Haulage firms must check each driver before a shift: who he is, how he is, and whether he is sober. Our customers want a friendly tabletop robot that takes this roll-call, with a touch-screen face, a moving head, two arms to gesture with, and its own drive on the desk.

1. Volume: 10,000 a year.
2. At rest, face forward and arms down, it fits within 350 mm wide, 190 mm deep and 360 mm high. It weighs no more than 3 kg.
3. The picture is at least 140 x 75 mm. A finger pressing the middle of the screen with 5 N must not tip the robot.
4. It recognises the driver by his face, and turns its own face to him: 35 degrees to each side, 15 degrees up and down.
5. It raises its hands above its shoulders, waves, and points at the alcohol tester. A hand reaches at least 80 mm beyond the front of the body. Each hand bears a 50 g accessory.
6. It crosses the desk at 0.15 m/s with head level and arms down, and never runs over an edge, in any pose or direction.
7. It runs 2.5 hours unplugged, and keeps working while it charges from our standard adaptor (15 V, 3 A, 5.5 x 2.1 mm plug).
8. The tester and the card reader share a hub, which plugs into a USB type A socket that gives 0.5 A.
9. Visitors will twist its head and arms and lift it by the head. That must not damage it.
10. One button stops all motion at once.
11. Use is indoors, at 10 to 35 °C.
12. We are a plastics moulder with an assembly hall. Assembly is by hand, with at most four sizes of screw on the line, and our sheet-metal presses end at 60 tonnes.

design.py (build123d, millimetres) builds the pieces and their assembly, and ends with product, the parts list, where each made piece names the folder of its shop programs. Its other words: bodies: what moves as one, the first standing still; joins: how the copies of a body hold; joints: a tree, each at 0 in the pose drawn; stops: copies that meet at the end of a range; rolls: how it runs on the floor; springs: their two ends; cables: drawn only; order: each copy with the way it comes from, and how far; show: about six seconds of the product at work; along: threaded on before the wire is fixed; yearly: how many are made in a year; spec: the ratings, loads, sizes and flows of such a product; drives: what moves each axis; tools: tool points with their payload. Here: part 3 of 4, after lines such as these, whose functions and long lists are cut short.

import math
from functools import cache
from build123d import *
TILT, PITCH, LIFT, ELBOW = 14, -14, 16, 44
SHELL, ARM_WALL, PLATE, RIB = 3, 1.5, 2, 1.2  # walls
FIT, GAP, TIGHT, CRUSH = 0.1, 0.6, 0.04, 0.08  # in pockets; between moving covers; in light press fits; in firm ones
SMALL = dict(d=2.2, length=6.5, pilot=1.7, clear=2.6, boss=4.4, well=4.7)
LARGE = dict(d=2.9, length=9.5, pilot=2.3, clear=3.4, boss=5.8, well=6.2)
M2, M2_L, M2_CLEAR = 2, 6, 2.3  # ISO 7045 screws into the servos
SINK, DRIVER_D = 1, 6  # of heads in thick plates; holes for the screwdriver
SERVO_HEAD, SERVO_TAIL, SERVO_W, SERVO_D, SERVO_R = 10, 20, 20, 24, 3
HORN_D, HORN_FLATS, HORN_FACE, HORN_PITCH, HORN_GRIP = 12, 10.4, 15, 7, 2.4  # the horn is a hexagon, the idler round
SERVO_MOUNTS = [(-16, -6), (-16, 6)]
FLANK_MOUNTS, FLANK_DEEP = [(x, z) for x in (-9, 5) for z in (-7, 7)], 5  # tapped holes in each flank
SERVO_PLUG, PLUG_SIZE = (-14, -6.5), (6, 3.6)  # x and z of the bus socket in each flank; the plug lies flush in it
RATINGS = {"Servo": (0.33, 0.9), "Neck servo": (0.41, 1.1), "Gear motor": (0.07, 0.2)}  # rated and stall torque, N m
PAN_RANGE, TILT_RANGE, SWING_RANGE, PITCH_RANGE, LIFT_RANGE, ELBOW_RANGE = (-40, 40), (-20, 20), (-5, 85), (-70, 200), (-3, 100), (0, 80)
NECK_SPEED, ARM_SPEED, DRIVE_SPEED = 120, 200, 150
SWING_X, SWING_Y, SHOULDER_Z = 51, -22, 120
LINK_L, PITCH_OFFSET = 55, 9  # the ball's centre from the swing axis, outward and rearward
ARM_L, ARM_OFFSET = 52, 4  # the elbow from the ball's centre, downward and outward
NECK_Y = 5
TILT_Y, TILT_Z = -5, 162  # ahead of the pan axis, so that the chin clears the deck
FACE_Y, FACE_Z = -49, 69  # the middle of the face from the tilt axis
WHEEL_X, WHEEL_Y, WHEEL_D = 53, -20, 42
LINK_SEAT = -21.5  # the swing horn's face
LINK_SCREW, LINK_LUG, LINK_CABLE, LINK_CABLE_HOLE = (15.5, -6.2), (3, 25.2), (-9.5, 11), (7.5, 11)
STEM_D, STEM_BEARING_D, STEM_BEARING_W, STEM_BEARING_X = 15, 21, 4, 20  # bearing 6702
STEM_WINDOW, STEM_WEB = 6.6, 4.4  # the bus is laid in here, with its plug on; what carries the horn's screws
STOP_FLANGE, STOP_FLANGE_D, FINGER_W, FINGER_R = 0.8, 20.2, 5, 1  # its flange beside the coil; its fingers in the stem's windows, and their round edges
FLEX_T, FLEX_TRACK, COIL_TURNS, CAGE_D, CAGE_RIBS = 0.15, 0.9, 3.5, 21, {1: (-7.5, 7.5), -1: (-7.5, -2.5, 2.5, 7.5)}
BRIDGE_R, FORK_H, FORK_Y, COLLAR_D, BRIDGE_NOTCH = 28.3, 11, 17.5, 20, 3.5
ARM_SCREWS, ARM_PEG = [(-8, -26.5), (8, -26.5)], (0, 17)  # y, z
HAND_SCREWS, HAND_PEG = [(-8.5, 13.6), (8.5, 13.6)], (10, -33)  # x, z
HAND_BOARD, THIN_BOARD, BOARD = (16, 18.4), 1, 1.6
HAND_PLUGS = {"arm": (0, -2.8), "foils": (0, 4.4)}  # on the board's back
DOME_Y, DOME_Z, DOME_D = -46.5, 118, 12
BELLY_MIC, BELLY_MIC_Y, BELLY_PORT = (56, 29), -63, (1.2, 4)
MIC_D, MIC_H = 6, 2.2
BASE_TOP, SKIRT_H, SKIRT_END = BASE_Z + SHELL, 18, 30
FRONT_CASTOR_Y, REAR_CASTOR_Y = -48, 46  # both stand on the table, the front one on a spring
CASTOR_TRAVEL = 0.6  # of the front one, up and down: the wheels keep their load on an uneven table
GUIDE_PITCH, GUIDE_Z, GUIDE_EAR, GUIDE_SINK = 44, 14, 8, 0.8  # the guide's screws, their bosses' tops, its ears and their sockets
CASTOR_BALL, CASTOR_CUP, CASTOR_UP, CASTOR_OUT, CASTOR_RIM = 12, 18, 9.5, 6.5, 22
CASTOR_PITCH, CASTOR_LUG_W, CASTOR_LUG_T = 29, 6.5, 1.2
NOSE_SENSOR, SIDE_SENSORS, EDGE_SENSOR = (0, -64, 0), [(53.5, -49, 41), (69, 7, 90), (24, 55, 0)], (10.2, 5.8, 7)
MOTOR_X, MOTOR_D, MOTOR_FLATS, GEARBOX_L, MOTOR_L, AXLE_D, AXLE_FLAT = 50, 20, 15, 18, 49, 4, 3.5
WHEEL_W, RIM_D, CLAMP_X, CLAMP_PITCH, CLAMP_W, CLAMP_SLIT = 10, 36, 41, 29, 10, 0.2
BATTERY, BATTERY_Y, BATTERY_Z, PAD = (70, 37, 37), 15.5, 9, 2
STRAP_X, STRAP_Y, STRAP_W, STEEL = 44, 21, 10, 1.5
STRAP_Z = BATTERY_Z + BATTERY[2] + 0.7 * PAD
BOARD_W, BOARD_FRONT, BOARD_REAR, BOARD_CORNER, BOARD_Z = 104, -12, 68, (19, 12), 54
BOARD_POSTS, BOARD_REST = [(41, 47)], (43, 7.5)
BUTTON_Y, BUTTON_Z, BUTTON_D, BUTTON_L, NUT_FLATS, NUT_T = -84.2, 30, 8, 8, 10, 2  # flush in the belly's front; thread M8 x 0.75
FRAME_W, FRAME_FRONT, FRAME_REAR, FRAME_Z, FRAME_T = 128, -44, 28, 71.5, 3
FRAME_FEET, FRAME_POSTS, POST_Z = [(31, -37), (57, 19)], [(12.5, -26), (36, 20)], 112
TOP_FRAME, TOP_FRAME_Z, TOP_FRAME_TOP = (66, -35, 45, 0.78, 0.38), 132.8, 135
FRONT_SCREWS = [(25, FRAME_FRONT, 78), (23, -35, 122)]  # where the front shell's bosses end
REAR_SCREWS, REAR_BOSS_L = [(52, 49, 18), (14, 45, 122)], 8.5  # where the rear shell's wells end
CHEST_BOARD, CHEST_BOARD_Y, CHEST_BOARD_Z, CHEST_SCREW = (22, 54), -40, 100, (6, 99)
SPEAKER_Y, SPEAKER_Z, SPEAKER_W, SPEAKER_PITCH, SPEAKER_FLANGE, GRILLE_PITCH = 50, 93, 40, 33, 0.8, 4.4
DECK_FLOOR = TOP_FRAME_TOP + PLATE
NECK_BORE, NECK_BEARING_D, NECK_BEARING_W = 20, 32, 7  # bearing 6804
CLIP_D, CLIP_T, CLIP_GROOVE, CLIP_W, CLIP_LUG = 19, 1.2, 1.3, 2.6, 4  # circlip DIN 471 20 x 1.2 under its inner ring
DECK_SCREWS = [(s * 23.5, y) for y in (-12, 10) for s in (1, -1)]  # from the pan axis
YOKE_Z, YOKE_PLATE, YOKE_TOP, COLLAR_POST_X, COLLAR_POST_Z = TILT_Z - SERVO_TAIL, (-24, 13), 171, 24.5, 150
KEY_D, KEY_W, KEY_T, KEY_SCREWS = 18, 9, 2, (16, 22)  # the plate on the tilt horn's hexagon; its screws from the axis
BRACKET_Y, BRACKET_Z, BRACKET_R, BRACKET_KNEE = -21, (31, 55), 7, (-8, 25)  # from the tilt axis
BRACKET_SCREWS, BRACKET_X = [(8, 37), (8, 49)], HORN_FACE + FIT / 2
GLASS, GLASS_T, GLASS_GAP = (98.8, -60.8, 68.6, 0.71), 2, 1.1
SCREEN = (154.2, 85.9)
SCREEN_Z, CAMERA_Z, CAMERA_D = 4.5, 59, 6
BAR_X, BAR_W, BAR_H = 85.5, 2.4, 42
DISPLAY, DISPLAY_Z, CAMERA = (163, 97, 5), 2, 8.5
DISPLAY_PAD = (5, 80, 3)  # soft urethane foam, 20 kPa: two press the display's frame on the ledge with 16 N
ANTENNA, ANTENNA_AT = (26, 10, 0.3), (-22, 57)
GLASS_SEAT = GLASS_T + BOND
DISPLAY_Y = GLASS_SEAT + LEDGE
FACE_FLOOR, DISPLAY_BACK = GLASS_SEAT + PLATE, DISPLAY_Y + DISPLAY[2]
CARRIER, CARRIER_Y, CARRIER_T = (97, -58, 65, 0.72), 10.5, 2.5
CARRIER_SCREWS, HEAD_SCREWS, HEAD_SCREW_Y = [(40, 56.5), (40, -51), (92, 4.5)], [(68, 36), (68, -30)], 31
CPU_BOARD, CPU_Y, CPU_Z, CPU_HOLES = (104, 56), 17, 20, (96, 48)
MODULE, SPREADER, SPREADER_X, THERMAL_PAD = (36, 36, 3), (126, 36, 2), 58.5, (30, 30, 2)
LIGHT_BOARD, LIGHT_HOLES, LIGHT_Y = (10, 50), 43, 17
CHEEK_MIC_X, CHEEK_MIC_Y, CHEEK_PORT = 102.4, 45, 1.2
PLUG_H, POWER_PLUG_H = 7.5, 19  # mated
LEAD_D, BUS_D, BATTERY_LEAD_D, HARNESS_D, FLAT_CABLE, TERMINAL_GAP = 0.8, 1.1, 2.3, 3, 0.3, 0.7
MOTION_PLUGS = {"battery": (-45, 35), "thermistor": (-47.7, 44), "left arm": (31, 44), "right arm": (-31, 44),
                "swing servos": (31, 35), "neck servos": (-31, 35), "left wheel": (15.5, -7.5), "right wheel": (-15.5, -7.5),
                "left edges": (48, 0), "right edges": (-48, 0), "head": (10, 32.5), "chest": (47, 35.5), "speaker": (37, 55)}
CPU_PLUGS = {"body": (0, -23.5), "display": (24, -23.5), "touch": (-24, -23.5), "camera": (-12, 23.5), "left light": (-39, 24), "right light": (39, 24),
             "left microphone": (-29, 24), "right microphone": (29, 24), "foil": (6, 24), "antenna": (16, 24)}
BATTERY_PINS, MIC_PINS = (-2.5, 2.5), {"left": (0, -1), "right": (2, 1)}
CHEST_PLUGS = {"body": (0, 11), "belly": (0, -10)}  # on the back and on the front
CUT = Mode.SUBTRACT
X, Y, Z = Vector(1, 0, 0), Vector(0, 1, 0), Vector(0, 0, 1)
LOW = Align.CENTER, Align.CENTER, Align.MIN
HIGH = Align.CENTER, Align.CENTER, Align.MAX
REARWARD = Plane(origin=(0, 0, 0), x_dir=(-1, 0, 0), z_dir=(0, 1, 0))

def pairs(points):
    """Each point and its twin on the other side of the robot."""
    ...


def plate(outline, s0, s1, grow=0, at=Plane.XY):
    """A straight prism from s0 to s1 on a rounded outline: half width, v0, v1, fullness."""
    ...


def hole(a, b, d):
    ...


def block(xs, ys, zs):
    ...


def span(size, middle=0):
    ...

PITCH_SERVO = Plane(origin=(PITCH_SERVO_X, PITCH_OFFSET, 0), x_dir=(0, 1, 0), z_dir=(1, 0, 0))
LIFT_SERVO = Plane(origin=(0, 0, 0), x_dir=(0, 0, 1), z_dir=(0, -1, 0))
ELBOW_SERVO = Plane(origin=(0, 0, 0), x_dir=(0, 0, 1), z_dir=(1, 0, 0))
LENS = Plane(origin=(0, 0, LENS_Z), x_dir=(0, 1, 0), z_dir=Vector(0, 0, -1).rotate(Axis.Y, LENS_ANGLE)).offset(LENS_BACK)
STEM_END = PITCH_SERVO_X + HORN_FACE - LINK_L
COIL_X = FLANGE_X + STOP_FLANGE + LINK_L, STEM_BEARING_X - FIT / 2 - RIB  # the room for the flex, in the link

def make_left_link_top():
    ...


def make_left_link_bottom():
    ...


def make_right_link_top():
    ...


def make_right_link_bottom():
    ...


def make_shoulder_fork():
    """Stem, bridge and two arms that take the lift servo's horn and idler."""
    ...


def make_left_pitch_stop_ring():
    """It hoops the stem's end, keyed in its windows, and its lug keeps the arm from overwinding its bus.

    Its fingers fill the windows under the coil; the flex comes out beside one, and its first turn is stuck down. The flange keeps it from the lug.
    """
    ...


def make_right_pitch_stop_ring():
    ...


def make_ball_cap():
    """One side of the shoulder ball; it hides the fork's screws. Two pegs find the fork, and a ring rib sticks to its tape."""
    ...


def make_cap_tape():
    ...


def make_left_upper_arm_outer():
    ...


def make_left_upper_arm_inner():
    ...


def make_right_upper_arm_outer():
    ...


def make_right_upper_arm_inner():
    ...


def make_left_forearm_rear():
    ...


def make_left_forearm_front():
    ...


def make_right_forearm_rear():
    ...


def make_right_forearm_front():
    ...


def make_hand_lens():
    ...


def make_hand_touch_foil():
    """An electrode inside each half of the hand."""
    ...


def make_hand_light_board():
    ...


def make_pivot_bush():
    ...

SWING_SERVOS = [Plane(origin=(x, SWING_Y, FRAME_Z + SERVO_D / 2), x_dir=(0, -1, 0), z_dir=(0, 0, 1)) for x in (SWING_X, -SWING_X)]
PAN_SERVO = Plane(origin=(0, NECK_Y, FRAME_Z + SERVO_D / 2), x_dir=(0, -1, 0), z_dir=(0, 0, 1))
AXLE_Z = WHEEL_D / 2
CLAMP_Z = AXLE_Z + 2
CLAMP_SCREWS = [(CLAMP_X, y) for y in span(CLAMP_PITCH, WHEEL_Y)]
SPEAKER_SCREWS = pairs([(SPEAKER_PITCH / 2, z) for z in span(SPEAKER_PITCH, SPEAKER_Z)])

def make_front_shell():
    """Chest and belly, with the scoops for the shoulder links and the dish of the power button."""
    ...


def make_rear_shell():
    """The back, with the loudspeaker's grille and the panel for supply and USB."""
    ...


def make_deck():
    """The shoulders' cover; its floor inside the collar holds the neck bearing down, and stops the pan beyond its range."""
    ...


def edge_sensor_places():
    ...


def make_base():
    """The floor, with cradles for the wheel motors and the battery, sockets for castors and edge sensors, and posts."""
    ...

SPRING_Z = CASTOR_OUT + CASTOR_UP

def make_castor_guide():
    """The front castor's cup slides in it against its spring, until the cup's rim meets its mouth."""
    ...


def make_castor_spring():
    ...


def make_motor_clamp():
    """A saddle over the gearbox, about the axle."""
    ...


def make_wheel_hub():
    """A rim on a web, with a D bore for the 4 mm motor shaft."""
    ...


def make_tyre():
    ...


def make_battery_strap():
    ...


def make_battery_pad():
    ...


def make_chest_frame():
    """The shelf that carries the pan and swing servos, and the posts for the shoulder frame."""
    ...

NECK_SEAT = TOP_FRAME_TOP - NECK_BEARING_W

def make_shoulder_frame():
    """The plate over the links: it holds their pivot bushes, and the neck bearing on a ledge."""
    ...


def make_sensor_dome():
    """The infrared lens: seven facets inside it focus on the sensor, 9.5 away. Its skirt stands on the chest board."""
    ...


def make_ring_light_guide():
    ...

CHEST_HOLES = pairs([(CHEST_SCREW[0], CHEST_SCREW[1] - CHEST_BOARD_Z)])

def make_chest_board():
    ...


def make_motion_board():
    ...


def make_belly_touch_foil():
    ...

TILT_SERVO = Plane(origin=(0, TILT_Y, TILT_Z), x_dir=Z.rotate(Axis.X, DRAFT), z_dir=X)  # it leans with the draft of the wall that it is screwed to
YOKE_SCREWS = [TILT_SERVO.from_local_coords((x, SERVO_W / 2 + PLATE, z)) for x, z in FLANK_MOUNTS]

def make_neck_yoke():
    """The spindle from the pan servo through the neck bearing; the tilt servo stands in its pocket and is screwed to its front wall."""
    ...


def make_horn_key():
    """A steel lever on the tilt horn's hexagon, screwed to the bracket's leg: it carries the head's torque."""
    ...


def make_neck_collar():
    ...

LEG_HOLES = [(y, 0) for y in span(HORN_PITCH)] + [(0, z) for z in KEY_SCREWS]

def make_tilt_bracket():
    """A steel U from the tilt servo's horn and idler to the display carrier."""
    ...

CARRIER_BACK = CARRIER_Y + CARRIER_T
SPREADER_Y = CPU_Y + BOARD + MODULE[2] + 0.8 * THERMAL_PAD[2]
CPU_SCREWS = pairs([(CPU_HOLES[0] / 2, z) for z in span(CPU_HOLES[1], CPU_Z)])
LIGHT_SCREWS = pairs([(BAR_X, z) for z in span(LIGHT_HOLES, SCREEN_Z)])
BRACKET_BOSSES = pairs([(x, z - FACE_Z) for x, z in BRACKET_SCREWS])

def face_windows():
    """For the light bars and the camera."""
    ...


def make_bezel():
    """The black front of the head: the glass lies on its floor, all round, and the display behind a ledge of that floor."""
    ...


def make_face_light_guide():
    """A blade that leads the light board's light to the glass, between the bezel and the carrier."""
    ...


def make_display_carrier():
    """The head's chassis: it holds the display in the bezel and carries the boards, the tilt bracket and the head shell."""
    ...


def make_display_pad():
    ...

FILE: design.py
# Bought parts


@cache
def make_servo_case():
    with BuildPart() as case:
        with BuildSketch():
            with Locations(((SERVO_HEAD - SERVO_TAIL) / 2, 0)):
                RectangleRounded(SERVO_HEAD + SERVO_TAIL, SERVO_W, SERVO_R)
            Circle(2.15, mode=CUT)
        extrude(amount=SERVO_D / 2, both=True)
        with Locations((0, 0, SERVO_D / 2), (0, 0, -SERVO_D / 2)):
            Cylinder(HORN_D / 2 + 0.15, 6.4, mode=CUT)
        with Locations([(x, y, -SERVO_D / 2) for x, y in SERVO_MOUNTS]):
            Cylinder(M2 / 2, 2 * M2_L, mode=CUT)
        with Locations([(SERVO_PLUG[0], y, SERVO_PLUG[1]) for y in span(SERVO_W)]):
            Box(PLUG_SIZE[0], 5, PLUG_SIZE[1], mode=CUT)
            Box(4.4, 4, SERVO_D / 2, align=HIGH, mode=CUT)  # the wires may leave toward the idler
        add([hole((x, s * SERVO_W / 2, z), (x, s * (SERVO_W / 2 - FLANK_DEEP), z), M2) for x, z in FLANK_MOUNTS for s in (1, -1)], mode=CUT)
    return case.part


@cache
def make_servo_output():
    """Horn, output shaft and idler."""
    with BuildPart() as output:
        Cylinder(2, 2 * HORN_FACE)
        with Locations((0, 0, SERVO_D / 2), (0, 0, -SERVO_D / 2)):
            Cylinder(HORN_D / 2, 2 * HORN_FACE - SERVO_D)
        chamfer([*output.edges().group_by(Axis.Z)[0], *output.edges().group_by(Axis.Z)[-1]], 0.3)
        with BuildSketch(Plane.XY.offset(SERVO_D / 2 + 0.2)):
            Circle(HORN_D)
            RegularPolygon(HORN_FLATS / 2, 6, major_radius=False, mode=CUT)
        extrude(amount=HORN_FACE, mode=CUT)
        with GridLocations(HORN_PITCH, 0, 2, 1):
            Cylinder(M2 / 2, 2 * HORN_FACE, mode=CUT)
    return output.part


@cache
def make_gear_motor():
    with BuildPart() as motor:
        with BuildSketch():
            Circle(MOTOR_D / 2)
            Rectangle(MOTOR_FLATS, MOTOR_D, mode=Mode.INTERSECT)
        extrude(amount=-MOTOR_L)
        Cylinder(MOTOR_D / 2, GEARBOX_L, align=HIGH)
        Cylinder(AXLE_D / 2 + 0.05, 8, align=HIGH, mode=CUT)
    return motor.part


@cache
def make_gear_motor_shaft():
    with BuildPart() as shaft:
        with Locations((0, 0, -7.9)):
            Cylinder(AXLE_D / 2, 7.9 + WHEEL_X + WHEEL_W - 1 - MOTOR_X, align=LOW)
        chamfer(shaft.edges().group_by(Axis.Z)[-1], 0.3)
        with Locations((0, AXLE_FLAT, WHEEL_X - MOTOR_X)):
            Box(AXLE_D, AXLE_D, WHEEL_W, align=LOW, mode=CUT)
    return shaft.part


def bearing_ring(bore, outside, width):
    with BuildPart() as race:
        Cylinder(outside / 2, width, align=LOW)
        Cylinder(bore / 2, width, align=LOW, mode=CUT)
    return race.part


def make_neck_bearing_inner():
    return bearing_ring(NECK_BORE, 23.8, NECK_BEARING_W)


def make_neck_bearing_outer():
    return bearing_ring(23.9, NECK_BEARING_D, NECK_BEARING_W)


def make_neck_circlip():
    with BuildPart() as clip:
        with BuildSketch():
            with Locations((0, -0.5)):
                Circle(CLIP_D / 2 + CLIP_W - 0.5)
            with Locations((0, (CLIP_D + CLIP_LUG - 1) / 2)):
                RectangleRounded(2 * CLIP_LUG + 2, CLIP_LUG + 1, 1.5)
                Rectangle(2, CLIP_D, mode=CUT)
            Circle(CLIP_D / 2, mode=CUT)
            with Locations(pairs([(3, (CLIP_D + CLIP_LUG) / 2 - 0.2)])):
                Circle(1, mode=CUT)
        extrude(amount=CLIP_T)
    return clip.part


@cache
def make_stem_bearing_inner():
    return bearing_ring(STEM_D, 16.9, STEM_BEARING_W)


@cache
def make_stem_bearing_outer():
    return bearing_ring(17, STEM_BEARING_D, STEM_BEARING_W)


@cache
def make_castor_cup():
    with BuildPart() as cup:
        Cylinder(CASTOR_CUP / 2, CASTOR_UP, align=LOW)
        fillet(cup.edges().group_by(Axis.Z)[-1], 2)
        Cylinder(CASTOR_RIM / 2, 2, align=HIGH)
        with BuildSketch():
            SlotCenterToCenter(CASTOR_PITCH, CASTOR_LUG_W)
            with GridLocations(CASTOR_PITCH, 0, 2, 1):
                Circle(SMALL["clear"] / 2, mode=CUT)
        extrude(amount=-CASTOR_LUG_T)
        Cone(CASTOR_BALL / 2 + 0.6, CASTOR_CUP / 2 + 0.5, 2.5, align=HIGH)
        with Locations((0, 0, CASTOR_BALL / 2 - CASTOR_OUT)):
            Sphere(CASTOR_BALL / 2 + 0.1, mode=CUT)
    return cup.part


@cache
def make_castor_ball():
    with BuildPart() as sphere:
        with Locations((0, 0, CASTOR_BALL / 2 - CASTOR_OUT)):
            Sphere(CASTOR_BALL / 2)
    return sphere.part


def make_speaker():
    with BuildPart() as speaker:
        with BuildSketch(Plane.XZ):
            Polygon((0, -18), (15, -18), (15, -8), (16.5, -8), (17.9, 0), (19.5, 0), (19.5, 2), (17, 2), (5.5, -4.5), (3, -3), (0, -2.5), align=None)
        revolve(axis=Axis.Z)
        with BuildSketch():
            RectangleRounded(SPEAKER_W, SPEAKER_W, 3.5)
            Circle(18.5, mode=CUT)
            with GridLocations(SPEAKER_PITCH, SPEAKER_PITCH, 2, 2):
                Circle(1.6, mode=CUT)
        extrude(amount=SPEAKER_FLANGE)
        with Locations(pairs([(3, -16, -9.25)])):
            Box(2.4, 3.4, 0.5)
    return speaker.part


@cache
def make_microphone():
    with BuildPart() as capsule:
        Cylinder(MIC_D / 2, MIC_H, align=LOW)
        chamfer(capsule.edges().group_by(Axis.Z)[-1], 0.3)
    return capsule.part

@cache
def make_edge_sensor():
    with BuildPart() as sensor:
        Box(*EDGE_SENSOR, align=LOW)
        with GridLocations(4.4, 0, 2, 1):
            Cylinder(1.5, 1, align=HIGH)
    return sensor.part


def make_battery():
    with BuildPart() as pack:
        Box(*BATTERY, align=LOW)
        fillet(pack.edges().filter_by(Axis.X), 6)
    return pack.part


def make_power_button():
    with BuildPart() as button:
        Cylinder(BUTTON_D / 2, BUTTON_L, align=HIGH)
        chamfer(button.edges().group_by(Axis.Z)[0], 0.5)
        Cylinder(BUTTON_D / 2 + 1.5, 1, align=LOW)
        Cylinder(BUTTON_D / 2 - 1, 1.8, align=LOW)
    return button.part


def make_button_nut():
    with BuildPart() as nut:
        with BuildSketch():
            RegularPolygon(NUT_FLATS / 2, 6, major_radius=False)
            Circle(BUTTON_D / 2, mode=CUT)
        extrude(amount=NUT_T)
    return nut.part


def make_cover_glass():
    with BuildPart() as glass:
        add(plate(GLASS, 0, GLASS_T, at=REARWARD))
    return glass.part


def active_area(y0, y1):
    return block(span(SCREEN[0]), (y0, y1), span(SCREEN[1], SCREEN_Z))


def make_glass_tape():
    """The black adhesive frame between the glass and the bezel's floor; it is closed all round, and seals the face."""
    with BuildPart() as tape:
        add(plate(GLASS, GLASS_T, GLASS_SEAT, at=REARWARD))
        add([active_area(0, FACE_FLOOR), *face_windows()], mode=CUT)
    return tape.part


def make_optical_adhesive():
    """It fills the window between glass and touch layer. It cures with the display on its ledge, so it pushes on neither."""
    with BuildPart() as film:
        add(active_area(GLASS_T, DISPLAY_Y))
    return film.part


def make_display():
    with BuildPart() as display:
        add(block(span(DISPLAY[0]), (DISPLAY_Y, DISPLAY_BACK), span(DISPLAY[1], DISPLAY_Z)))
    return display.part


def make_camera():
    with BuildPart() as camera:
        Box(CAMERA, CAMERA, CARRIER_Y - FACE_FLOOR, align=HIGH)
        Cylinder(CAMERA_D / 2, PLATE - 0.2, align=LOW)
        with Locations((0, 0, PLATE - 0.7)):
            Cone(0.8, 2, 0.5, align=LOW, mode=CUT)
    return camera.part


def slab(length, width, thickness):
    with BuildPart() as piece:
        Box(length, width, thickness, align=LOW)
    return piece.part


def make_processor_module():
    return slab(*MODULE)


def make_thermal_pad():
    return slab(*THERMAL_PAD)


def make_antenna():
    return slab(*ANTENNA)


def pan_screw(d, length, head, high, tip):
    with BuildPart() as screw:
        Cylinder(head / 2, high, align=LOW)
        fillet(screw.edges().group_by(Axis.Z)[-1], high / 2)
        Cylinder(d / 2, length - tip, align=HIGH)
        if tip:
            with Locations((0, 0, tip - length)):
                Cone(0.2, d / 2, tip, align=HIGH)
        with Locations((0, 0, high)):
            for size in ((d, d / 4), (d / 4, d)):
                Box(*size, high, mode=CUT)
    return screw.part


@cache
def make_small_screw():
    return pan_screw(SMALL["d"], SMALL["length"], 4.2, 1.8, 1.8)


@cache
def make_large_screw():
    return pan_screw(LARGE["d"], LARGE["length"], 5.5, 2.4, 2.3)


@cache
def make_servo_screw():
    return pan_screw(M2, M2_L, 4, 1.6, 0)


# Where each copy goes, in the order of assembly

PLACES, BODIES, JOINS, JOINTS, DRIVES = {}, {"body": []}, [], [], []
WORLD = Location()
FRONT_CASTOR, REAR_CASTOR, NECK = (Pos(0, y, 0) for y in (FRONT_CASTOR_Y, REAR_CASTOR_Y, NECK_Y))
BRACKET = NECK * Pos(0, TILT_Y, TILT_Z) * Rot(-TILT, 0, 0)
HEAD = BRACKET * Pos(0, FACE_Y, FACE_Z)
SIDES = {"left": 1, "right": -1}


def point(frame, at=(0, 0, 0)):
    return [round(n, 3) for n in (frame * Pos(*at)).position]


def heading(frame, way):
    return [round(n, 5) for n in (frame * Pos(*way)).position - frame.position]


def facing(at, way, across=None):
    return Plane(origin=at, x_dir=across, z_dir=way).location


def sided(plane, s):
    """A place on the left arm, or its twin on the right one."""
    flip = lambda v: Vector(s * v.X, v.Y, v.Z)
    return facing(flip(plane.origin), flip(plane.z_dir), flip(plane.x_dir))


def arm_frames(s):
    link = Pos(s * SWING_X, SWING_Y, SHOULDER_Z)
    shoulder = link * Pos(s * LINK_L, PITCH_OFFSET, 0) * Rot(-PITCH, 0, 0)
    upper = shoulder * Rot(0, -s * LIFT, 0)
    return link, shoulder, upper, upper * Pos(s * ARM_OFFSET, 0, -ARM_L) * Rot(-ELBOW, 0, 0)


def copies(piece, body, *places):
    """Adds copies of a piece to a body and gives their names."""
    names = [f"{piece}-{len(PLACES.get(piece, [])) + n + 1}" for n in range(len(places))]
    PLACES.setdefault(piece, []).extend(places)
    BODIES.setdefault(body, []).extend(names)
    return names


def put(names, frame=None, way=Z, travel=60):
    return {"put": names, "from": heading(frame, way), "travel": travel} if frame else {"put": names}


def fix(names, to, how):
    JOINS.extend([name, to[0], how] for name in names)
    return names


def group(name, steps, frame, way, travel):
    return [{"group": name, "steps": steps}, put(["@" + name], frame, way, travel)]


def screws(size, body, frame, seats, way, travel=30):
    """Screws whose heads bear on the seats; they come from way."""
    return put(copies(f"{size} screw", body, *(frame * facing(at, way) for at in seats)), frame, way, travel)


def hinge(name, on, moves, frame, axis, ends=None):
    JOINTS.append({"name": name, "type": "hinge", "on": on, "moves": moves, "at": point(frame),
                   "axis": heading(frame, axis), **({"range": list(ends)} if ends else {})})


def drive(joint, kind, names, speed):
    DRIVES.append({"joint": joint, "by": names, "rated": RATINGS[kind][0], "peak": RATINGS[kind][1], "speed": speed})
    return names


def servo(joint, case, output):
    """A servo's case and output, each with its body and place."""
    kind, speed = ("Neck servo", NECK_SPEED) if joint in ("pan", "tilt") else ("Servo", ARM_SPEED)
    return drive(joint, kind, copies(f"{kind} case", *case) + copies(f"{kind} output", *output), speed)


def fit_arm(side):
    s, title, (link, shoulder, upper, fore) = SIDES[side], side.title(), arm_frames(SIDES[side])
    on_link, on_ball, on_upper, on_fore = (f"{side} {name}" for name in ("link", "ball", "upper arm", "forearm"))
    elbow, lens, inward = upper * Pos(s * ARM_OFFSET, 0, -ARM_L), fore * Rot(0, 0, 90 - 90 * s) * LENS.location, -s * X
    hinge(f"{side} swing", "body", on_link, link, -s * Z, SWING_RANGE)
    hinge(f"{side} pitch", on_link, on_ball, shoulder, -X, [end - PITCH for end in PITCH_RANGE])
    # The inner end of the lift is open only to a raised arm: a hanging one meets the body about 4 degrees out from plumb
    hinge(f"{side} lift", on_ball, on_upper, shoulder, -s * Y, [end - LIFT for end in LIFT_RANGE])
    hinge(f"{side} elbow", on_upper, on_fore, elbow, -X, [end - ELBOW for end in ELBOW_RANGE])
    rear, outer = copies(f"{title} forearm rear", on_fore, fore), copies(f"{title} upper arm outer", on_upper, upper)
    fork = copies("Shoulder fork", on_ball, shoulder * Rot(0, 90 - 90 * s, 0))
    bearing = link * facing((s * STEM_BEARING_X, PITCH_OFFSET, 0), s * X)
    elbow_servo = servo(f"{side} elbow", (on_fore, fore * sided(ELBOW_SERVO, s)), (on_upper, elbow * sided(ELBOW_SERVO, s)))
    fix(elbow_servo[1:], outer, "press")
    front, foil = copies(f"{title} forearm front", on_fore, fore), lambda turn: copies("Hand touch foil", on_fore, fore * Rot(0, 0, turn))
    forearm = [
        put(rear),
        put(fix(foil(0), rear, "glue"), fore, -Y),
        put(elbow_servo, fore, -Y),
        *group(f"{side} light", [put(copies("Hand light board", on_fore, lens * Pos(0, 0, -THIN_BOARD))),
                                 put(copies("Hand lens", on_fore, lens), lens, Z, 20)], fore, -Y, 60),
        *group(f"{side} palm", [put(front), put(fix(foil(180), front, "glue"), fore, Y)], fore, -Y, 60),
        screws("Small", on_fore, fore, [(x, -ARM_WALL, z) for x, z in HAND_SCREWS], -Y)]
    # The fits on the stem run from push to press: the link's groove holds the bearing, and the windows' ends and the servo shut the ring in
    # The bus is laid through the stem's open window before the ring goes on; its flex is then wound on, and its outer end stuck to the link's floor
    stem = [
        put(fork),
        put(fix(copies("Stem bearing inner", on_ball, bearing), fork, "press") + copies("Stem bearing outer", on_link, bearing), link, inward),
        put(fix(copies(f"{title} pitch stop ring", on_ball, shoulder), fork, "press"), link, inward),
        put(servo(f"{side} pitch", (on_link, link * sided(PITCH_SERVO, s)), (on_ball, shoulder * facing((s * (STEM_END - HORN_FACE), 0, 0), s * X, Y))),
            link, inward),
        screws("Servo", on_ball, shoulder, [(s * (STEM_END + PLATE), y, 0) for y in span(HORN_PITCH)], s * X)]
    caps = []
    for k in (1, -1):
        tape, cap = (copies(name, on_ball, shoulder * Rot(0, 90 - 90 * s, 0) * Rot(90 - 90 * k, 0, 0)) for name in ("Cap tape", "Ball cap"))
        caps += [put(fix(tape, fork, "glue"), shoulder, k * Y), put(fix(cap, tape, "glue"), shoulder, k * Y)]
    arm = [
        put(outer),
        put(servo(f"{side} lift", (on_upper, upper * LIFT_SERVO.location), (on_ball, shoulder * facing((0, 0, 0), -Y, X))), upper, inward),
        *group(f"{side} hand", forearm, upper, inward, 80),
        put(copies(f"{title} upper arm inner", on_upper, upper), upper, inward),
        screws("Small", on_upper, upper, [(-s * ARM_WALL, y, z) for y, z in ARM_SCREWS], inward),
        *group(f"{side} stem", stem, shoulder, inward, 60),
        *(screws("Servo", on_ball, shoulder, [(x, k * FORK_Y, 0) for x in span(HORN_PITCH)], k * Y) for k in (1, -1)),
        *caps]
    return [
        put(copies(f"{title} link bottom", on_link, link), link, Z),
        screws("Servo", on_link, link, [(x, 0, LINK_SEAT + PLATE) for x in span(HORN_PITCH)], Z),
        *group(f"{side} arm", arm, WORLD, Z, 130),
        put(copies(f"{title} link top", on_link, link), link, Z),
        screws("Small", on_link, link, [(s * x, y, ARM_WALL) for x, y in (LINK_SCREW, LINK_LUG)], Z)]


def fit_base():
    base = copies("Base", "body", WORLD)
    steps = [put(base)]
    JOINTS.append({"name": "castor travel", "type": "slide", "on": "body", "moves": "front cup", "at": point(FRONT_CASTOR, (0, 0, CASTOR_OUT)),
                   "axis": [0, 0, 1], "range": list(span(2 * CASTOR_TRAVEL)), "holds_by": "load", "lifted": True})
    for name, holder, at, way in (("front castor", "front cup", FRONT_CASTOR, Z), ("rear castor", "body", REAR_CASTOR, -Z)):
        seat = at * Pos(0, 0, CASTOR_OUT)
        hinge(name, holder, name, at * Pos(0, 0, CASTOR_BALL / 2), X)  # the ball rolls every way
        steps.append(put(copies("Castor cup", holder, seat) + copies("Castor ball", name, seat), WORLD, way))
    steps += [
        screws("Small", "body", REAR_CASTOR, [(x, 0, CASTOR_OUT - CASTOR_LUG_T) for x in span(CASTOR_PITCH)], -Z),
        put(copies("Castor spring", "body", FRONT_CASTOR * Pos(0, 0, SPRING_Z)), WORLD, Z),
        put(copies("Castor guide", "body", FRONT_CASTOR), WORLD, Z),
        screws("Small", "body", FRONT_CASTOR, [(x, 0, GUIDE_Z + PLATE) for x in span(GUIDE_PITCH)], Z)]
    steps.append(put(fix(copies("Edge sensor", "body", *edge_sensor_places()), base, "glue"), WORLD, Z, 90))
    for side, s in SIDES.items():
        wheel, face, rim = f"{side} wheel", facing((s * MOTOR_X, WHEEL_Y, AXLE_Z), s * X, Y), facing((s * WHEEL_X, WHEEL_Y, AXLE_Z), s * X, Y)
        motor, shaft = copies("Gear motor", "body", face), copies("Gear motor shaft", wheel, face)
        hub = fix(copies("Wheel hub", wheel, rim), shaft, "press")
        hinge(wheel, "body", wheel, Pos(rim.position), X)
        drive(wheel, "Gear motor", motor + shaft, round(math.degrees(2 * DRIVE_SPEED / WHEEL_D)))
        # The tyre is injected over the hub in a mould
        tyred = group(wheel, [put(hub), {**put(fix(copies("Tyre", wheel, rim), hub, "overmould")), "in_place": "poured"}], WORLD, s * X, 30)
        steps += group(f"{side} drive", [put(motor + shaft), *tyred], WORLD, Z, 90)
    strap_top, clamps = STRAP_Z + STEEL, []
    for s, motor in zip(SIDES.values(), ("Gear motor-1", "Gear motor-2")):
        clamps += fix(copies("Motor clamp", "body", Pos(s * CLAMP_X, WHEEL_Y, AXLE_Z)), [motor], "clamp")
    return steps + [
        put(clamps, WORLD, Z),
        screws("Small", "body", WORLD, [(x, y, CLAMP_Z + PLATE) for x, y in pairs(CLAMP_SCREWS)], Z),
        put(battery := copies("Battery", "body", Pos(0, BATTERY_Y, BATTERY_Z)), WORLD, Z, 90),
        put(fix(copies("Battery pad", "body", Pos(0, STRAP_Y, BATTERY_Z + BATTERY[2])), battery, "glue"), WORLD, Z),
        put(copies("Battery strap", "body", Pos(0, STRAP_Y, STRAP_Z)), WORLD, Z),
        screws("Small", "body", WORLD, [(x, STRAP_Y, strap_top) for x in span(2 * STRAP_X)], Z),
        put(copies("Motion board", "body", Pos(0, 0, BOARD_Z)), WORLD, Z),
        screws("Small", "body", WORLD, [(x, y, BOARD_Z + BOARD) for x, y in pairs(BOARD_POSTS)], Z)]


def fit_chest():
    servos = [(f"{side} swing", f"{side} link", at) for side, at in zip(SIDES, SWING_SERVOS)] + [("pan", "neck", PAN_SERVO)]
    mounts = [at.from_local_coords((x, y, SINK - SERVO_D / 2 - FRAME_T)) for _, _, at in servos for x, y in SERVO_MOUNTS]
    frame = [put(copies("Chest frame", "body", WORLD))]
    frame += [put(servo(joint, ("body", at.location), (moves, Pos(at.origin))), WORLD, Z) for joint, moves, at in servos]
    frame.append(screws("Servo", "body", WORLD, mounts, -Z))
    return group("chest", frame, WORLD, Z, 60) + [screws("Large", "body", WORLD, [(x, y, FRAME_Z) for x, y in pairs(FRAME_FEET)], Z)]


def fit_shoulders():
    frame = copies("Shoulder frame", "body", WORLD)
    # The bushes' fit runs from push to press: the links shut them in
    steps = [
        put(frame),
        put(fix(copies("Pivot bush", "body", *(Pos(x, SWING_Y, TOP_FRAME_Z) for x in span(2 * SWING_X))), frame, "press"), WORLD, -Z)]
    return group("shoulders", steps, WORLD, Z, 60) + [screws("Large", "body", WORLD, [(x, y, POST_Z + PLATE) for x, y in pairs(FRAME_POSTS)], Z)]


CHEST = facing((0, CHEST_BOARD_Y + BOARD, CHEST_BOARD_Z), -Y, X)
SPEAKER = facing((0, SPEAKER_Y - SPEAKER_FLANGE, SPEAKER_Z), Y, -X)


def fit_shells():
    front, rear = copies("Front shell", "body", WORLD), copies("Rear shell", "body", WORLD)
    belly = [
        put(front),
        put(fix(copies("Ring light guide", "body", WORLD), front, "glue"), WORLD, -Y),
        put(copies("Power button", "body", facing((0, BUTTON_Y, BUTTON_Z), -Y)), WORLD, -Y),
        put(copies("Button nut", "body", facing((0, BUTTON_Y + SHELL, BUTTON_Z), Y, X)), WORLD, Y, 100),
        put(fix(copies("Belly touch foil", "body", WORLD), front, "glue"), WORLD, Y, 100),
        put(fix(copies("Microphone", "body", *(facing((x, BELLY_MIC_Y, z), -Y) for x, z in pairs([BELLY_MIC]))), front, "glue"), WORLD, Y, 100),
        put(copies("Sensor dome", "body", facing((0, DOME_Y, DOME_Z), -Y)), WORLD, Y, 70),
        put(copies("Chest board", "body", CHEST), WORLD, Y),
        screws("Small", "body", CHEST, [(x, y, 0) for x, y in CHEST_HOLES], -Z)]
    back = [
        put(rear),
        put(copies("Speaker", "body", SPEAKER), WORLD, -Y, 70),
        screws("Small", "body", WORLD, [(x, SPEAKER_Y - SPEAKER_FLANGE, z) for x, z in SPEAKER_SCREWS], -Y)]
    return [
        *group("belly", belly, WORLD, -Y, 110),
        screws("Large", "body", WORLD, [(x, y + SHELL + 0.05, z) for x, y, z in pairs(FRONT_SCREWS)], Y, 120),
        *group("back", back, WORLD, Y, 90),
        screws("Large", "body", WORLD, [(x, y + PLATE, z) for x, y, z in pairs(REAR_SCREWS)], Y)]


def fit_neck():
    hinge("pan", "body", "neck", NECK * Pos(0, 0, TOP_FRAME_TOP), Z, PAN_RANGE)
    hinge("tilt", "neck", "head", BRACKET, -X, [end - TILT for end in TILT_RANGE])
    yoke, seat, leg = copies("Neck yoke", "neck", NECK), NECK * Pos(0, 0, NECK_SEAT), BRACKET_X + STEEL
    # Deck, bearing and circlip go on the yoke at the bench; the deck's screws then draw the outer ring down on the frame's ledge
    spindle = [
        put(yoke),
        put(copies("Deck", "body", WORLD), WORLD, -Z),
        put(fix(copies("Neck bearing inner", "neck", seat), yoke, "press") + copies("Neck bearing outer", "body", seat), WORLD, -Z),
        put(fix(copies("Neck circlip", "neck", seat * Pos(0, 0, -CLIP_GROOVE)), yoke, "snap"), WORLD, -Z)]
    tilt = [put(servo("tilt", ("neck", NECK * TILT_SERVO.location), ("head", BRACKET * facing((0, 0, 0), X, Y)))),
            put(copies("Horn key", "head", BRACKET * facing((BRACKET_X - KEY_T, 0, 0), X, Y)), WORLD, X)]
    return [
        *group("spindle", spindle, WORLD, Z, 60),
        screws("Small", "body", NECK, [(x, y, DECK_FLOOR) for x, y in DECK_SCREWS], Z),
        *group("tilt drive", tilt, WORLD, Z, 60),
        screws("Servo", "neck", NECK, YOKE_SCREWS, TILT_SERVO.y_dir),
        put(copies("Tilt bracket", "head", BRACKET), WORLD, Z),
        screws("Servo", "head", BRACKET, [(leg, y, z) for y, z in LEG_HOLES], X),
        screws("Servo", "head", BRACKET, [(-leg, y, 0) for y in span(HORN_PITCH)], -X),
        put(copies("Neck collar", "neck", NECK), WORLD, Z, 100),
        screws("Small", "neck", NECK, [(x, 0, COLLAR_POST_Z + ARM_WALL) for x in span(2 * COLLAR_POST_X)], Z)]


def behind(x, y, z):
    """A place in the head that looks rearward."""
    return HEAD * facing((x, y, z), Y, -X)


def fit_head():
    bezel, carrier, shell = (copies(name, "head", HEAD) for name in ("Bezel", "Display carrier", "Head shell"))
    board, display = copies("Processor board", "head", behind(0, CPU_Y, CPU_Z)), copies("Display", "head", HEAD)
    module = fix(copies("Processor module", "head", behind(0, CPU_Y + BOARD, CPU_Z)), board, "solder")
    small = lambda seats, y: screws("Small", "head", HEAD, [(x, y, z) for x, z in seats], Y)
    glass, frame, film = (copies(name, "head", HEAD) for name in ("Cover glass", "Glass tape", "Optical adhesive"))
    face = [
        put(bezel),
        put(fix(frame, bezel, "glue"), HEAD, -Y),
        put(fix(glass, frame, "glue"), HEAD, -Y),
        {**put(fix(film, glass, "glue")), "in_place": "poured"},
        put(fix(display, film, "glue"), HEAD, Y),
        put(copies("Camera", "head", HEAD * facing((0, FACE_FLOOR, CAMERA_Z), -Y, X)), HEAD, Y),
        put(copies("Face light guide", "head", *(behind(x, FACE_FLOOR, SCREEN_Z) for x in span(2 * BAR_X))), HEAD, Y),
        put(fix(copies("Display pad", "head", *(behind(x, DISPLAY_BACK, DISPLAY_Z) * Rot(0, 0, 90) for x in span(DISPLAY[0] - DISPLAY_PAD[0]))),
                display, "glue"), HEAD, Y),
        put(carrier, HEAD, Y),
        small(pairs(CARRIER_SCREWS), CARRIER_BACK - SINK / 2),
        put(fix(copies("Antenna", "head", behind(ANTENNA_AT[0], CARRIER_BACK, ANTENNA_AT[1])), carrier, "glue"), HEAD, Y),
        put(copies("Face light board", "head", *(HEAD * facing((x, LIGHT_Y + THIN_BOARD, SCREEN_Z), -Y, X) for x in span(2 * BAR_X))), HEAD, Y),
        small(LIGHT_SCREWS, LIGHT_Y + THIN_BOARD),
        put(board, HEAD, Y),
        put(module, HEAD, Y),
        small(CPU_SCREWS, CPU_Y + BOARD),
        put(fix(copies("Thermal pad", "head", behind(0, CPU_Y + BOARD + MODULE[2], CPU_Z)), module, "glue"), HEAD, Y),
        put(copies("Heat spreader", "head", behind(0, SPREADER_Y, CPU_Z)), HEAD, Y),
        small(pairs([(SPREADER_X, CPU_Z)]), SPREADER_Y + SPREADER[2])]
    skull = [put(shell), put(fix(copies("Head touch foil", "head", HEAD), shell, "glue"), HEAD, -Y - Z, 100)]
    # Foil and microphones are plugged in, on their service loops, while the shell still stands off the face
    skull += [put(fix(copies("Microphone", "head", HEAD * facing((s * CHEEK_MIC_X, CHEEK_MIC_Y, 0), s * X)), shell, "glue"), HEAD, -s * X, 30) for s in (1, -1)]
    steps = [
        *group("face", face, HEAD, -Y, 100),
        small(BRACKET_BOSSES, BRACKET_Y - FACE_Y + STEEL),
        {"group": "skull", "steps": skull},
        {"put": ["@skull"], "path": [heading(HEAD, 8 * Y), heading(WORLD, 120 * Y)]},
        screws("Large", "head", HEAD, [(x, HEAD_SCREW_Y + PLATE, z) for x, z in pairs(HEAD_SCREWS)], Y)]
    for side, s in SIDES.items():
        cheek, tape, ear = (copies(f"{side.title()} {name}", "head", HEAD) for name in ("cheek", "cheek tape", "ear"))
        lined = [put(cheek), put(fix(fix(tape, cheek, "glue"), shell, "glue"), HEAD, -s * X)]
        steps += [*group(f"{side} cheek", lined, HEAD, s * X, 60), put(fix(ear, shell, "press"), HEAD, Z)]
    return steps


ORDER = fit_base() + fit_chest() + fit_arm("left") + fit_arm("right") + fit_shoulders() + fit_shells() + fit_neck() + fit_head()


def on(body, frame, *spots, s=1):
    """Points of a cable's way that move with a body."""
    return [(body, Vector(point(frame, (s * x, y, z)))) for x, y, z in spots]


def cable(d, finish, way):
    spots = [spot for _, spot in way]
    runs = [(b - a).normalized() for a, b in zip(spots, spots[1:])]
    headings = [(a + b).normalized() for a, b in zip(runs[:1] + runs, runs + runs[-1:])]
    return {"d": d, "finish": finish, "through": [[body, list(spot), [round(n, 3) for n in along]] for (body, spot), along in zip(way, headings)]}


def leads(d, way, pins=None, tails=()):
    """A red and a black wire side by side, parted at their terminals. pins: where each starts, from the middle of its plug; tails: solder pads of a flex."""
    spots = [spot for _, spot in way]
    runs = [(b - a).normalized() for a, b in zip(spots, spots[1:])]
    across = [Plane(origin=(0, 0, 0), z_dir=runs[0]).x_dir]
    for a, b in zip(runs, runs[1:] + runs[-1:]):
        along = (a + b).normalized()
        across.append((across[-1] - along * along.dot(across[-1])).normalized())
    apart = [d + TERMINAL_GAP, *[d / 2 + FIT] * (len(way) - 2), d + TERMINAL_GAP]
    shifts = [FLEX_TRACK * Y if at in tails else side * off for at, side, off in zip(way, across, apart)]
    wires = [[(body, spot + s * shift) for (body, spot), shift in zip(way, shifts)] for s in (1, -1)]
    for wire, x in zip(wires, pins or ()):
        wire[0] = way[0][0], spots[0] + x * X
    return [cable(d, finish, wire) for finish, wire in zip(("red rubber", "black rubber"), wires)]


def flex_tracks(way):
    across = [Y, *[X] * (len(way) - 2), Y]
    return [cable(FLEX_T, "amber plastic", [(body, spot + s * FLEX_TRACK * side) for (body, spot), side in zip(way, across)]) for s in (1, -1)]


def motion_plug(name, high=PLUG_H):
    return on("body", Pos(*MOTION_PLUGS[name], BOARD_Z + BOARD), (0, 0, 1), (0, 0, high))


def cpu_plug(name, high=2):
    return on("head", behind(0, CPU_Y + BOARD, CPU_Z), (*CPU_PLUGS[name], high))


def socket(body, frame, s):
    """The bus socket on one side of a servo."""
    return on(body, frame, (SERVO_PLUG[0], s * (SERVO_W / 2 - 2), SERVO_PLUG[1]))


def pitch_coil(side):
    """The flex, from its tail on the link's floor, round the stem and through its window to its tail in the bore."""
    s, (link, shoulder, _, _), x, steps = SIDES[side], arm_frames(SIDES[side]), sum(COIL_X) / 2, round(12 * COIL_TURNS)
    outer, inner, way = CAGE_D / 2 - 2 * FLEX_T, STEM_D / 2 + 2 * FLEX_T, []
    for n in range(1, steps):
        r, angle = outer + (inner - outer) * (n / steps) ** 2, math.radians(360 * COIL_TURNS * n / steps + PITCH * n / steps)
        spot = on(f"{side} link", link, (x, PITCH_OFFSET - r * math.sin(angle), -r * math.cos(angle)), s=s)[0][1]
        way.append((f"{side} link" if 2 * n < steps else f"{side} ball", spot))
    slot, tail = (FINGER_W + STEM_WINDOW) / 4, on(f"{side} link", link, (13, PITCH_OFFSET, -14.8), (x, PITCH_OFFSET + 1, -12.5), (x, PITCH_OFFSET - 1, -10.3), s=s)
    return tail + way + on(f"{side} ball", shoulder, *((x - LINK_L, y, z) for y, z in ((0, inner), (slot - 0.5, inner - 0.3), (slot, 6), (1.5, 4))), (-32, 0, 1), s=s)


FOIL_LOOP = [(-2, 1, -24), (5, 2, -24.5), (13, 3, -25), (15, 8, -26), (8, 13, -25), (2, 17, -27), (0, 20.9, -30)]


def side_cables(side):
    s, (link, shoulder, upper, fore) = SIDES[side], arm_frames(SIDES[side])
    body, head = (lambda *spots: on("body", WORLD, *spots, s=s)), (lambda *spots: on("head", HEAD, *spots, s=s))
    in_link, in_ball, in_upper, in_fore = (lambda *spots, name=name, frame=frame: on(f"{side} {name}", frame, *spots, s=s)
                                           for name, frame in (("link", link), ("ball", shoulder), ("upper arm", upper), ("forearm", fore)))
    swing, lift, pitch = SWING_SERVOS[s < 0].location, upper * LIFT_SERVO.location, link * sided(PITCH_SERVO, s)
    elbow, edges = socket(f"{side} forearm", fore * sided(ELBOW_SERVO, s), -s), motion_plug(f"{side} edges")
    sensors = [body((x, y, BASE_TOP + EDGE_SENSOR[2])) for x, y, _ in (NOSE_SENSOR, *SIDE_SENSORS)]
    across = body((-27, 31, 81), (-18, 28.5, 77), (0, 29, 75.5), (16, 27, 76)) if s < 0 else body((30, 30, 81))
    coil, lens = pitch_coil(side), fore * Rot(0, 0, 90 - 90 * s) * LENS.location
    hand_plug = lambda name: on(f"{side} forearm", lens, (*HAND_PLUGS[name], -THIN_BOARD - 1), (*HAND_PLUGS[name], -THIN_BOARD - 5))
    bus = [  # the wires that are soldered to the coil's ends lie still; two loops in the upper arm pay out the travel of lift and elbow
        motion_plug("swing servos", POWER_PLUG_H) + across + body((27, 18, 80), (30, 2, 78), (36, -7, 77)) + socket("body", swing, -s),
        motion_plug(f"{side} arm", POWER_PLUG_H) + body((35, 42, 82), (50, 33, 85), (62, 18, 87), (59, 8, 92), (50, 3, 96))
            + in_link((-9, 16, -22.6), (*LINK_CABLE, -18.5), (-9, 4, -14.5), (-9.5, -4, -12.6), (-13.5, -6.5, -8.5), (-15, -6, 0),
                      (-15, -5.3, 5.5), (-12.5, -5.2, 8.9)) + socket(f"{side} link", pitch, s),
        socket(f"{side} link", pitch, -s) + in_link((-5.5, -3, -12.3), (-2, 1, -15), (3, 7, -15.5), (8, 9, -15.2)) + coil[:1],
        coil[-1:] + in_ball((-28, 0, -1), (-25.5, 2.5, -1.8), (-24.2, 7, -4.6), (-21.8, 11.5, -7.2), (-20.5, 13.5, -7.6), (-18.5, 14.7, -7.7), (-14, 14.7, -7.7))
        + in_upper((-13, 11, -4), (-14.5, 8, 3), (-15.5, 2, 4), (-16.5, -5, 3), (-17, -7.5, -3), (-16, -3, -8.5), (-15, 3, -10.5), (-12.5, 6.5, -13))
        + socket(f"{side} upper arm", lift, s),
        socket(f"{side} upper arm", lift, -s) + in_upper((14, 5.5, -15.5), (17, 4, -10), (20, -1, -11), (20, -3, -18), (16, -2.6, -23.5), (10, 0, -27.5),
            (5, 3, -31.5)) + in_fore((0, -5.5, 19.8), (0, -3, 15), (0, 4, 12.6), (-1, 11, 9.5), (-3, 13.5, 0), (-5.5, 13, -10)) + elbow]
    signals = [
        elbow + in_fore((-6.5, 13, -16), (-6, 11, -24), (-5, 3, -27)) + hand_plug("arm")[::-1],
        motion_plug(f"{side} wheel") + body((15, -12, 65.5), (13, -19, 60), (9, -20, 45), (6, WHEEL_Y, AXLE_Z + MOTOR_D / 2)),
        edges + body((49, -6, 65.5), (54, -16, 61), (54, -39, 48), (53.5, -48, 27)) + sensors[1],
        edges + body((52, 1, 65.5), (60, 4, 60), (68, 7, 32)) + sensors[2],
        edges + body((52, 3, 65.5), (63, 10, 58), (66, 25, 42), (50, 33, 27), (30, 44, 25)) + sensors[3],
        cpu_plug(f"{side} light") + head((42, 25, 45), (54, 26, 48), (72, 25, 45), (81, 25, 28), (BAR_X, 22, 10), (BAR_X, LIGHT_Y + THIN_BOARD + 0.5, SCREEN_Z)),
        cpu_plug(f"{side} microphone") + head((30, 27, 45), (34, 45, 42), (36, 70, 28), (38, 80, 2), (44, 72, -22), (58, 60, -20), (72, 56, -4), (88, 46, 0),
                                              (CHEEK_MIC_X, CHEEK_MIC_Y, 0))]
    if s > 0:
        signals.append(edges + body((46, -6, 65.5), (44, -18, 61), (42, -32, 50), (36, -49, 38), (12, -61, 28)) + sensors[0])
    microphone = on("body", CHEST, (*CHEST_PLUGS["belly"], BOARD + 1)) + body((3, -47, 89), (14, -52, 78),
        (30, -56, 58), (52, -57, 35), (BELLY_MIC[0], BELLY_MIC_Y, BELLY_MIC[1]))
    flat = cpu_plug("display" if s < 0 else "touch", 1) + head((24, 20, -14), (24, 18.5, -32), (24, 15, -42), (24, DISPLAY_BACK, -43))
    wires = [wire for d, ways in ((BUS_D, bus), (LEAD_D, signals)) for way in ways for wire in leads(d, way, tails=(coil[0], coil[-1]))]
    wires += [cable(LEAD_D, "grey rubber", hand_plug("foils") + in_fore(*((x, k * y, z) for x, y, z in FOIL_LOOP))) for k in (1, -1)]
    return wires + leads(LEAD_D, microphone, MIC_PINS[side]) + [cable(FLAT_CABLE, "amber plastic", flat)] + flex_tracks(coil)

def middle_cables():
    body, neck, head = (lambda *spots, name=name, frame=frame: on(name, frame, *spots) for name, frame in (("body", WORLD), ("neck", NECK), ("head", HEAD)))
    pan, tilt = PAN_SERVO.location, NECK * TILT_SERVO.location
    return [
        *leads(BATTERY_LEAD_D, motion_plug("battery", POWER_PLUG_H) + body((-47.5, 35, 82), (-55, 35, 85.5), (-62, 34, 81), (-63, 33, 62), (-57, 32, 42),
                                                                       (-46, 29, 34), (-BATTERY[0] / 2, 27, 33)), BATTERY_PINS),
        *leads(LEAD_D, motion_plug("thermistor") + body((-52, 44, 66), (-57, 42, 60), (-52, 37, 47), (-42, 30, 41), (-BATTERY[0] / 2, 27, 40))),
        *leads(BUS_D, motion_plug("neck servos", POWER_PLUG_H) + body((-29, 31, 83), (-22, 24, 84), (-16, 19, 78)) + socket("body", pan, -1)),
        *leads(BUS_D, socket("body", pan, 1) + body((15, 20, 79), (14, 26, 90), (2, 27.5, 108), (-4, 27.7, 124), (-4, 27.7, 135))
               + neck((-5, 22, 142), (-6.5, 17, 147), (-6.5, 9, 148)) + socket("neck", tilt, -1)),
        cable(HARNESS_D, "black rubber", motion_plug("head") + body((16, 32.5, 71), (23, 30, 88), (19, 27, 102), (9, 27, 116), (4, 27.7, 134))
              + neck((4, 23, 144), (2, 23.5, 160), (0, 20, 176), (0, 9, 188))
              + head((0, 52, -22), (0, 58, -6), (0, 48, 4), (0, 36, -2), (0, 28, -3.5)) + cpu_plug("body")),
        *leads(BUS_D, motion_plug("chest") + body((47, 33, 73), (46, 23, 80), (41, 10, 83), (28, 3, 85), (18, -7, 88), (5, -14, 101), (0, -30, 110))
               + on("body", CHEST, (*CHEST_PLUGS["body"], -1))),
        # Service loops: the speaker is plugged in with the rear shell 90 off, foil and microphones with the head shell 130 off
        *leads(LEAD_D, motion_plug("speaker") + body((40, 53, 72), (46, 46, 92), (40, 42, 108), (30, 46, 104), (29, 51, 84), (22, 47, 70), (9, 42, 70.5))
               + on("body", SPEAKER, (-3, -17.7, -9.25))),
        *leads(LEAD_D, on("body", CHEST, (*CHEST_PLUGS["belly"], BOARD + 1)) + body((-1.8, -46, 86), (-10, -51, 76), (-9, -60, 62), (-6, -66, 46),
                                                   (-1, -67, 35), (0, BUTTON_Y + BUTTON_L, BUTTON_Z)), (-3, -2)),
        cable(LEAD_D, "grey rubber", on("body", CHEST, (*CHEST_PLUGS["belly"], BOARD + 1)) + body((2, -47, 88), (10, -51, 78), (8, -60, 62), (0, -75.4, 54))),
        cable(FLAT_CABLE, "amber plastic", cpu_plug("camera", 1) + head((11, 19.5, 51), (9.5, 15, 57), (8.5, 10, 58), (CAMERA / 2, 9, CAMERA_Z))),
        cable(LEAD_D, "grey rubber", cpu_plug("foil") + head((-6, 27, 46), (-8, 44, 42), (-14, 60, 16), (-10, 76, -2), (4, 88, 6), (12, 80, 32), (8, 60, 52),
                                                          (0, 52, 70.3))),
        cable(LEAD_D, "black rubber", cpu_plug("antenna", 1) + head((-18, 21, 50), (-21, 18, 55), (ANTENNA_AT[0], CARRIER_BACK + ANTENNA[2], ANTENNA_AT[1])))]


def made(material, finish, *names):
    return {name: {"folder": name.lower().replace(" ", "_"), "material": material, "finish": finish} for name in names}


def both(*names):
    return [f"{side.title()} {name}" for name in names for side in SIDES]


def bought(what, material, finish, grams, **more):
    return {"bought": what, "material": material, "finish": finish, "grams": grams, **more}


def tapped(spots, face, end):
    return [{"male": False, "d": M2, "pitch": 0.4, "from": [x, y, face], "to": [x, y, end]} for x, y in spots]


def fine_thread(male, end):
    return [{"male": male, "d": BUTTON_D, "pitch": 0.75, "from": [0, 0, 0], "to": [0, 0, end]}]


def bus_servo(kind, ratio):
    what = (f"bus servo 30 x 20 x 30, 7.4 V, 1.2 A, {RATINGS[kind][1]} N m stall, {ratio}:1 metal gears, slip clutch, 12-bit magnetic encoder, "
            "overload cut-off, two 4 A sockets")
    horn = [(x, 0) for x in span(HORN_PITCH)]
    flanks = [{"male": False, "d": M2, "pitch": 0.4, "from": [x, s * SERVO_W / 2, z], "to": [x, s * (SERVO_W / 2 - FLANK_DEEP), z]}
              for x, z in FLANK_MOUNTS for s in (1, -1)]
    return {f"{kind} case": bought(what, "PA6-GF30", "black plastic", 31, threads=tapped(SERVO_MOUNTS, -SERVO_D / 2, M2_L - SERVO_D / 2) + flanks),
            f"{kind} output": bought(what, "aluminium", "aluminium", 4,
                                     threads=tapped(horn, HORN_FACE, HORN_FACE - M2_L) + tapped(horn, -HORN_FACE, M2_L - HORN_FACE))}


WHITE, BLACK = "#f4f4f6 plastic", "#15171c plastic"
GEAR_MOTOR = "DC gear motor 20 mm, 7.4 V, 0.2 N m stall, 0.9 A, 78:1, with Hall encoder and suppression capacitor"
CASTOR = "ball castor 12 with two-hole flange, steel ball, 8 kg"
STEM_BEARING = "ball bearing 6702-2Z, 15 x 21 x 4"

if __name__ == "__main__":
    assembly = Compound(children=[
        *[at * make_base() for at in PLACES["Base"]],  # Base
        *[at * make_castor_cup() for at in PLACES["Castor cup"]],  # Castor cup
        *[at * make_castor_ball() for at in PLACES["Castor ball"]],  # Castor ball
        *[at * make_castor_spring() for at in PLACES["Castor spring"]],  # Castor spring
        *[at * make_castor_guide() for at in PLACES["Castor guide"]],  # Castor guide
        *[at * make_edge_sensor() for at in PLACES["Edge sensor"]],  # Edge sensor
        *[at * make_gear_motor() for at in PLACES["Gear motor"]],  # Gear motor
        *[at * make_gear_motor_shaft() for at in PLACES["Gear motor shaft"]],  # Gear motor shaft
        *[at * make_wheel_hub() for at in PLACES["Wheel hub"]],  # Wheel hub
        *[at * make_tyre() for at in PLACES["Tyre"]],  # Tyre
        *[at * make_motor_clamp() for at in PLACES["Motor clamp"]],  # Motor clamp
        *[at * make_battery() for at in PLACES["Battery"]],  # Battery
        *[at * make_battery_pad() for at in PLACES["Battery pad"]],  # Battery pad
        *[at * make_battery_strap() for at in PLACES["Battery strap"]],  # Battery strap
        *[at * make_motion_board() for at in PLACES["Motion board"]],  # Motion board
        *[at * make_chest_frame() for at in PLACES["Chest frame"]],  # Chest frame
        *[at * make_servo_case() for at in PLACES["Servo case"]],  # Servo case
        *[at * make_servo_output() for at in PLACES["Servo output"]],  # Servo output
        *[at * make_servo_case() for at in PLACES["Neck servo case"]],  # Neck servo case
        *[at * make_servo_output() for at in PLACES["Neck servo output"]],  # Neck servo output
        *[at * make_left_forearm_rear() for at in PLACES["Left forearm rear"]],  # Left forearm rear
        *[at * make_left_forearm_front() for at in PLACES["Left forearm front"]],  # Left forearm front
        *[at * make_right_forearm_rear() for at in PLACES["Right forearm rear"]],  # Right forearm rear
        *[at * make_right_forearm_front() for at in PLACES["Right forearm front"]],  # Right forearm front
        *[at * make_hand_light_board() for at in PLACES["Hand light board"]],  # Hand light board
        *[at * make_hand_touch_foil() for at in PLACES["Hand touch foil"]],  # Hand touch foil
        *[at * make_hand_lens() for at in PLACES["Hand lens"]],  # Hand lens
        *[at * make_left_upper_arm_outer() for at in PLACES["Left upper arm outer"]],  # Left upper arm outer
        *[at * make_left_upper_arm_inner() for at in PLACES["Left upper arm inner"]],  # Left upper arm inner
        *[at * make_right_upper_arm_outer() for at in PLACES["Right upper arm outer"]],  # Right upper arm outer
        *[at * make_right_upper_arm_inner() for at in PLACES["Right upper arm inner"]],  # Right upper arm inner
        *[at * make_shoulder_fork() for at in PLACES["Shoulder fork"]],  # Shoulder fork
        *[at * make_stem_bearing_inner() for at in PLACES["Stem bearing inner"]],  # Stem bearing inner
        *[at * make_stem_bearing_outer() for at in PLACES["Stem bearing outer"]],  # Stem bearing outer
        *[at * make_left_pitch_stop_ring() for at in PLACES["Left pitch stop ring"]],  # Left pitch stop ring
        *[at * make_right_pitch_stop_ring() for at in PLACES["Right pitch stop ring"]],  # Right pitch stop ring
        *[at * make_cap_tape() for at in PLACES["Cap tape"]],  # Cap tape
        *[at * make_ball_cap() for at in PLACES["Ball cap"]],  # Ball cap
        *[at * make_left_link_bottom() for at in PLACES["Left link bottom"]],  # Left link bottom
        *[at * make_left_link_top() for at in PLACES["Left link top"]],  # Left link top
        *[at * make_right_link_bottom() for at in PLACES["Right link bottom"]],  # Right link bottom
        *[at * make_right_link_top() for at in PLACES["Right link top"]],  # Right link top
        *[at * make_shoulder_frame() for at in PLACES["Shoulder frame"]],  # Shoulder frame
        *[at * make_pivot_bush() for at in PLACES["Pivot bush"]],  # Pivot bush
        *[at * make_neck_circlip() for at in PLACES["Neck circlip"]],  # Neck circlip
        *[at * make_neck_bearing_inner() for at in PLACES["Neck bearing inner"]],  # Neck bearing inner
        *[at * make_neck_bearing_outer() for at in PLACES["Neck bearing outer"]],  # Neck bearing outer
        *[at * make_front_shell() for at in PLACES["Front shell"]],  # Front shell
        *[at * make_ring_light_guide() for at in PLACES["Ring light guide"]],  # Ring light guide
        *[at * make_power_button() for at in PLACES["Power button"]],  # Power button
        *[at * make_button_nut() for at in PLACES["Button nut"]],  # Button nut
        *[at * make_belly_touch_foil() for at in PLACES["Belly touch foil"]],  # Belly touch foil
        *[at * make_microphone() for at in PLACES["Microphone"]],  # Microphone
        *[at * make_sensor_dome() for at in PLACES["Sensor dome"]],  # Sensor dome
        *[at * make_chest_board() for at in PLACES["Chest board"]],  # Chest board
        *[at * make_rear_shell() for at in PLACES["Rear shell"]],  # Rear shell
        *[at * make_speaker() for at in PLACES["Speaker"]],  # Speaker
        *[at * make_deck() for at in PLACES["Deck"]],  # Deck
        *[at * make_neck_yoke() for at in PLACES["Neck yoke"]],  # Neck yoke
        *[at * make_horn_key() for at in PLACES["Horn key"]],  # Horn key
        *[at * make_tilt_bracket() for at in PLACES["Tilt bracket"]],  # Tilt bracket
        *[at * make_neck_collar() for at in PLACES["Neck collar"]],  # Neck collar
        *[at * make_bezel() for at in PLACES["Bezel"]],  # Bezel
        *[at * make_cover_glass() for at in PLACES["Cover glass"]],  # Cover glass
        *[at * make_glass_tape() for at in PLACES["Glass tape"]],  # Glass tape
        *[at * make_optical_adhesive() for at in PLACES["Optical adhesive"]],  # Optical adhesive
        *[at * make_display() for at in PLACES["Display"]],  # Display
        *[at * make_camera() for at in PLACES["Camera"]],  # Camera
        *[at * make_face_light_guide() for at in PLACES["Face light guide"]],  # Face light guide
        *[at * make_display_pad() for at in PLACES["Display pad"]],  # Display pad
        *[at * make_display_carrier() for at in PLACES["Display carrier"]],  # Display carrier
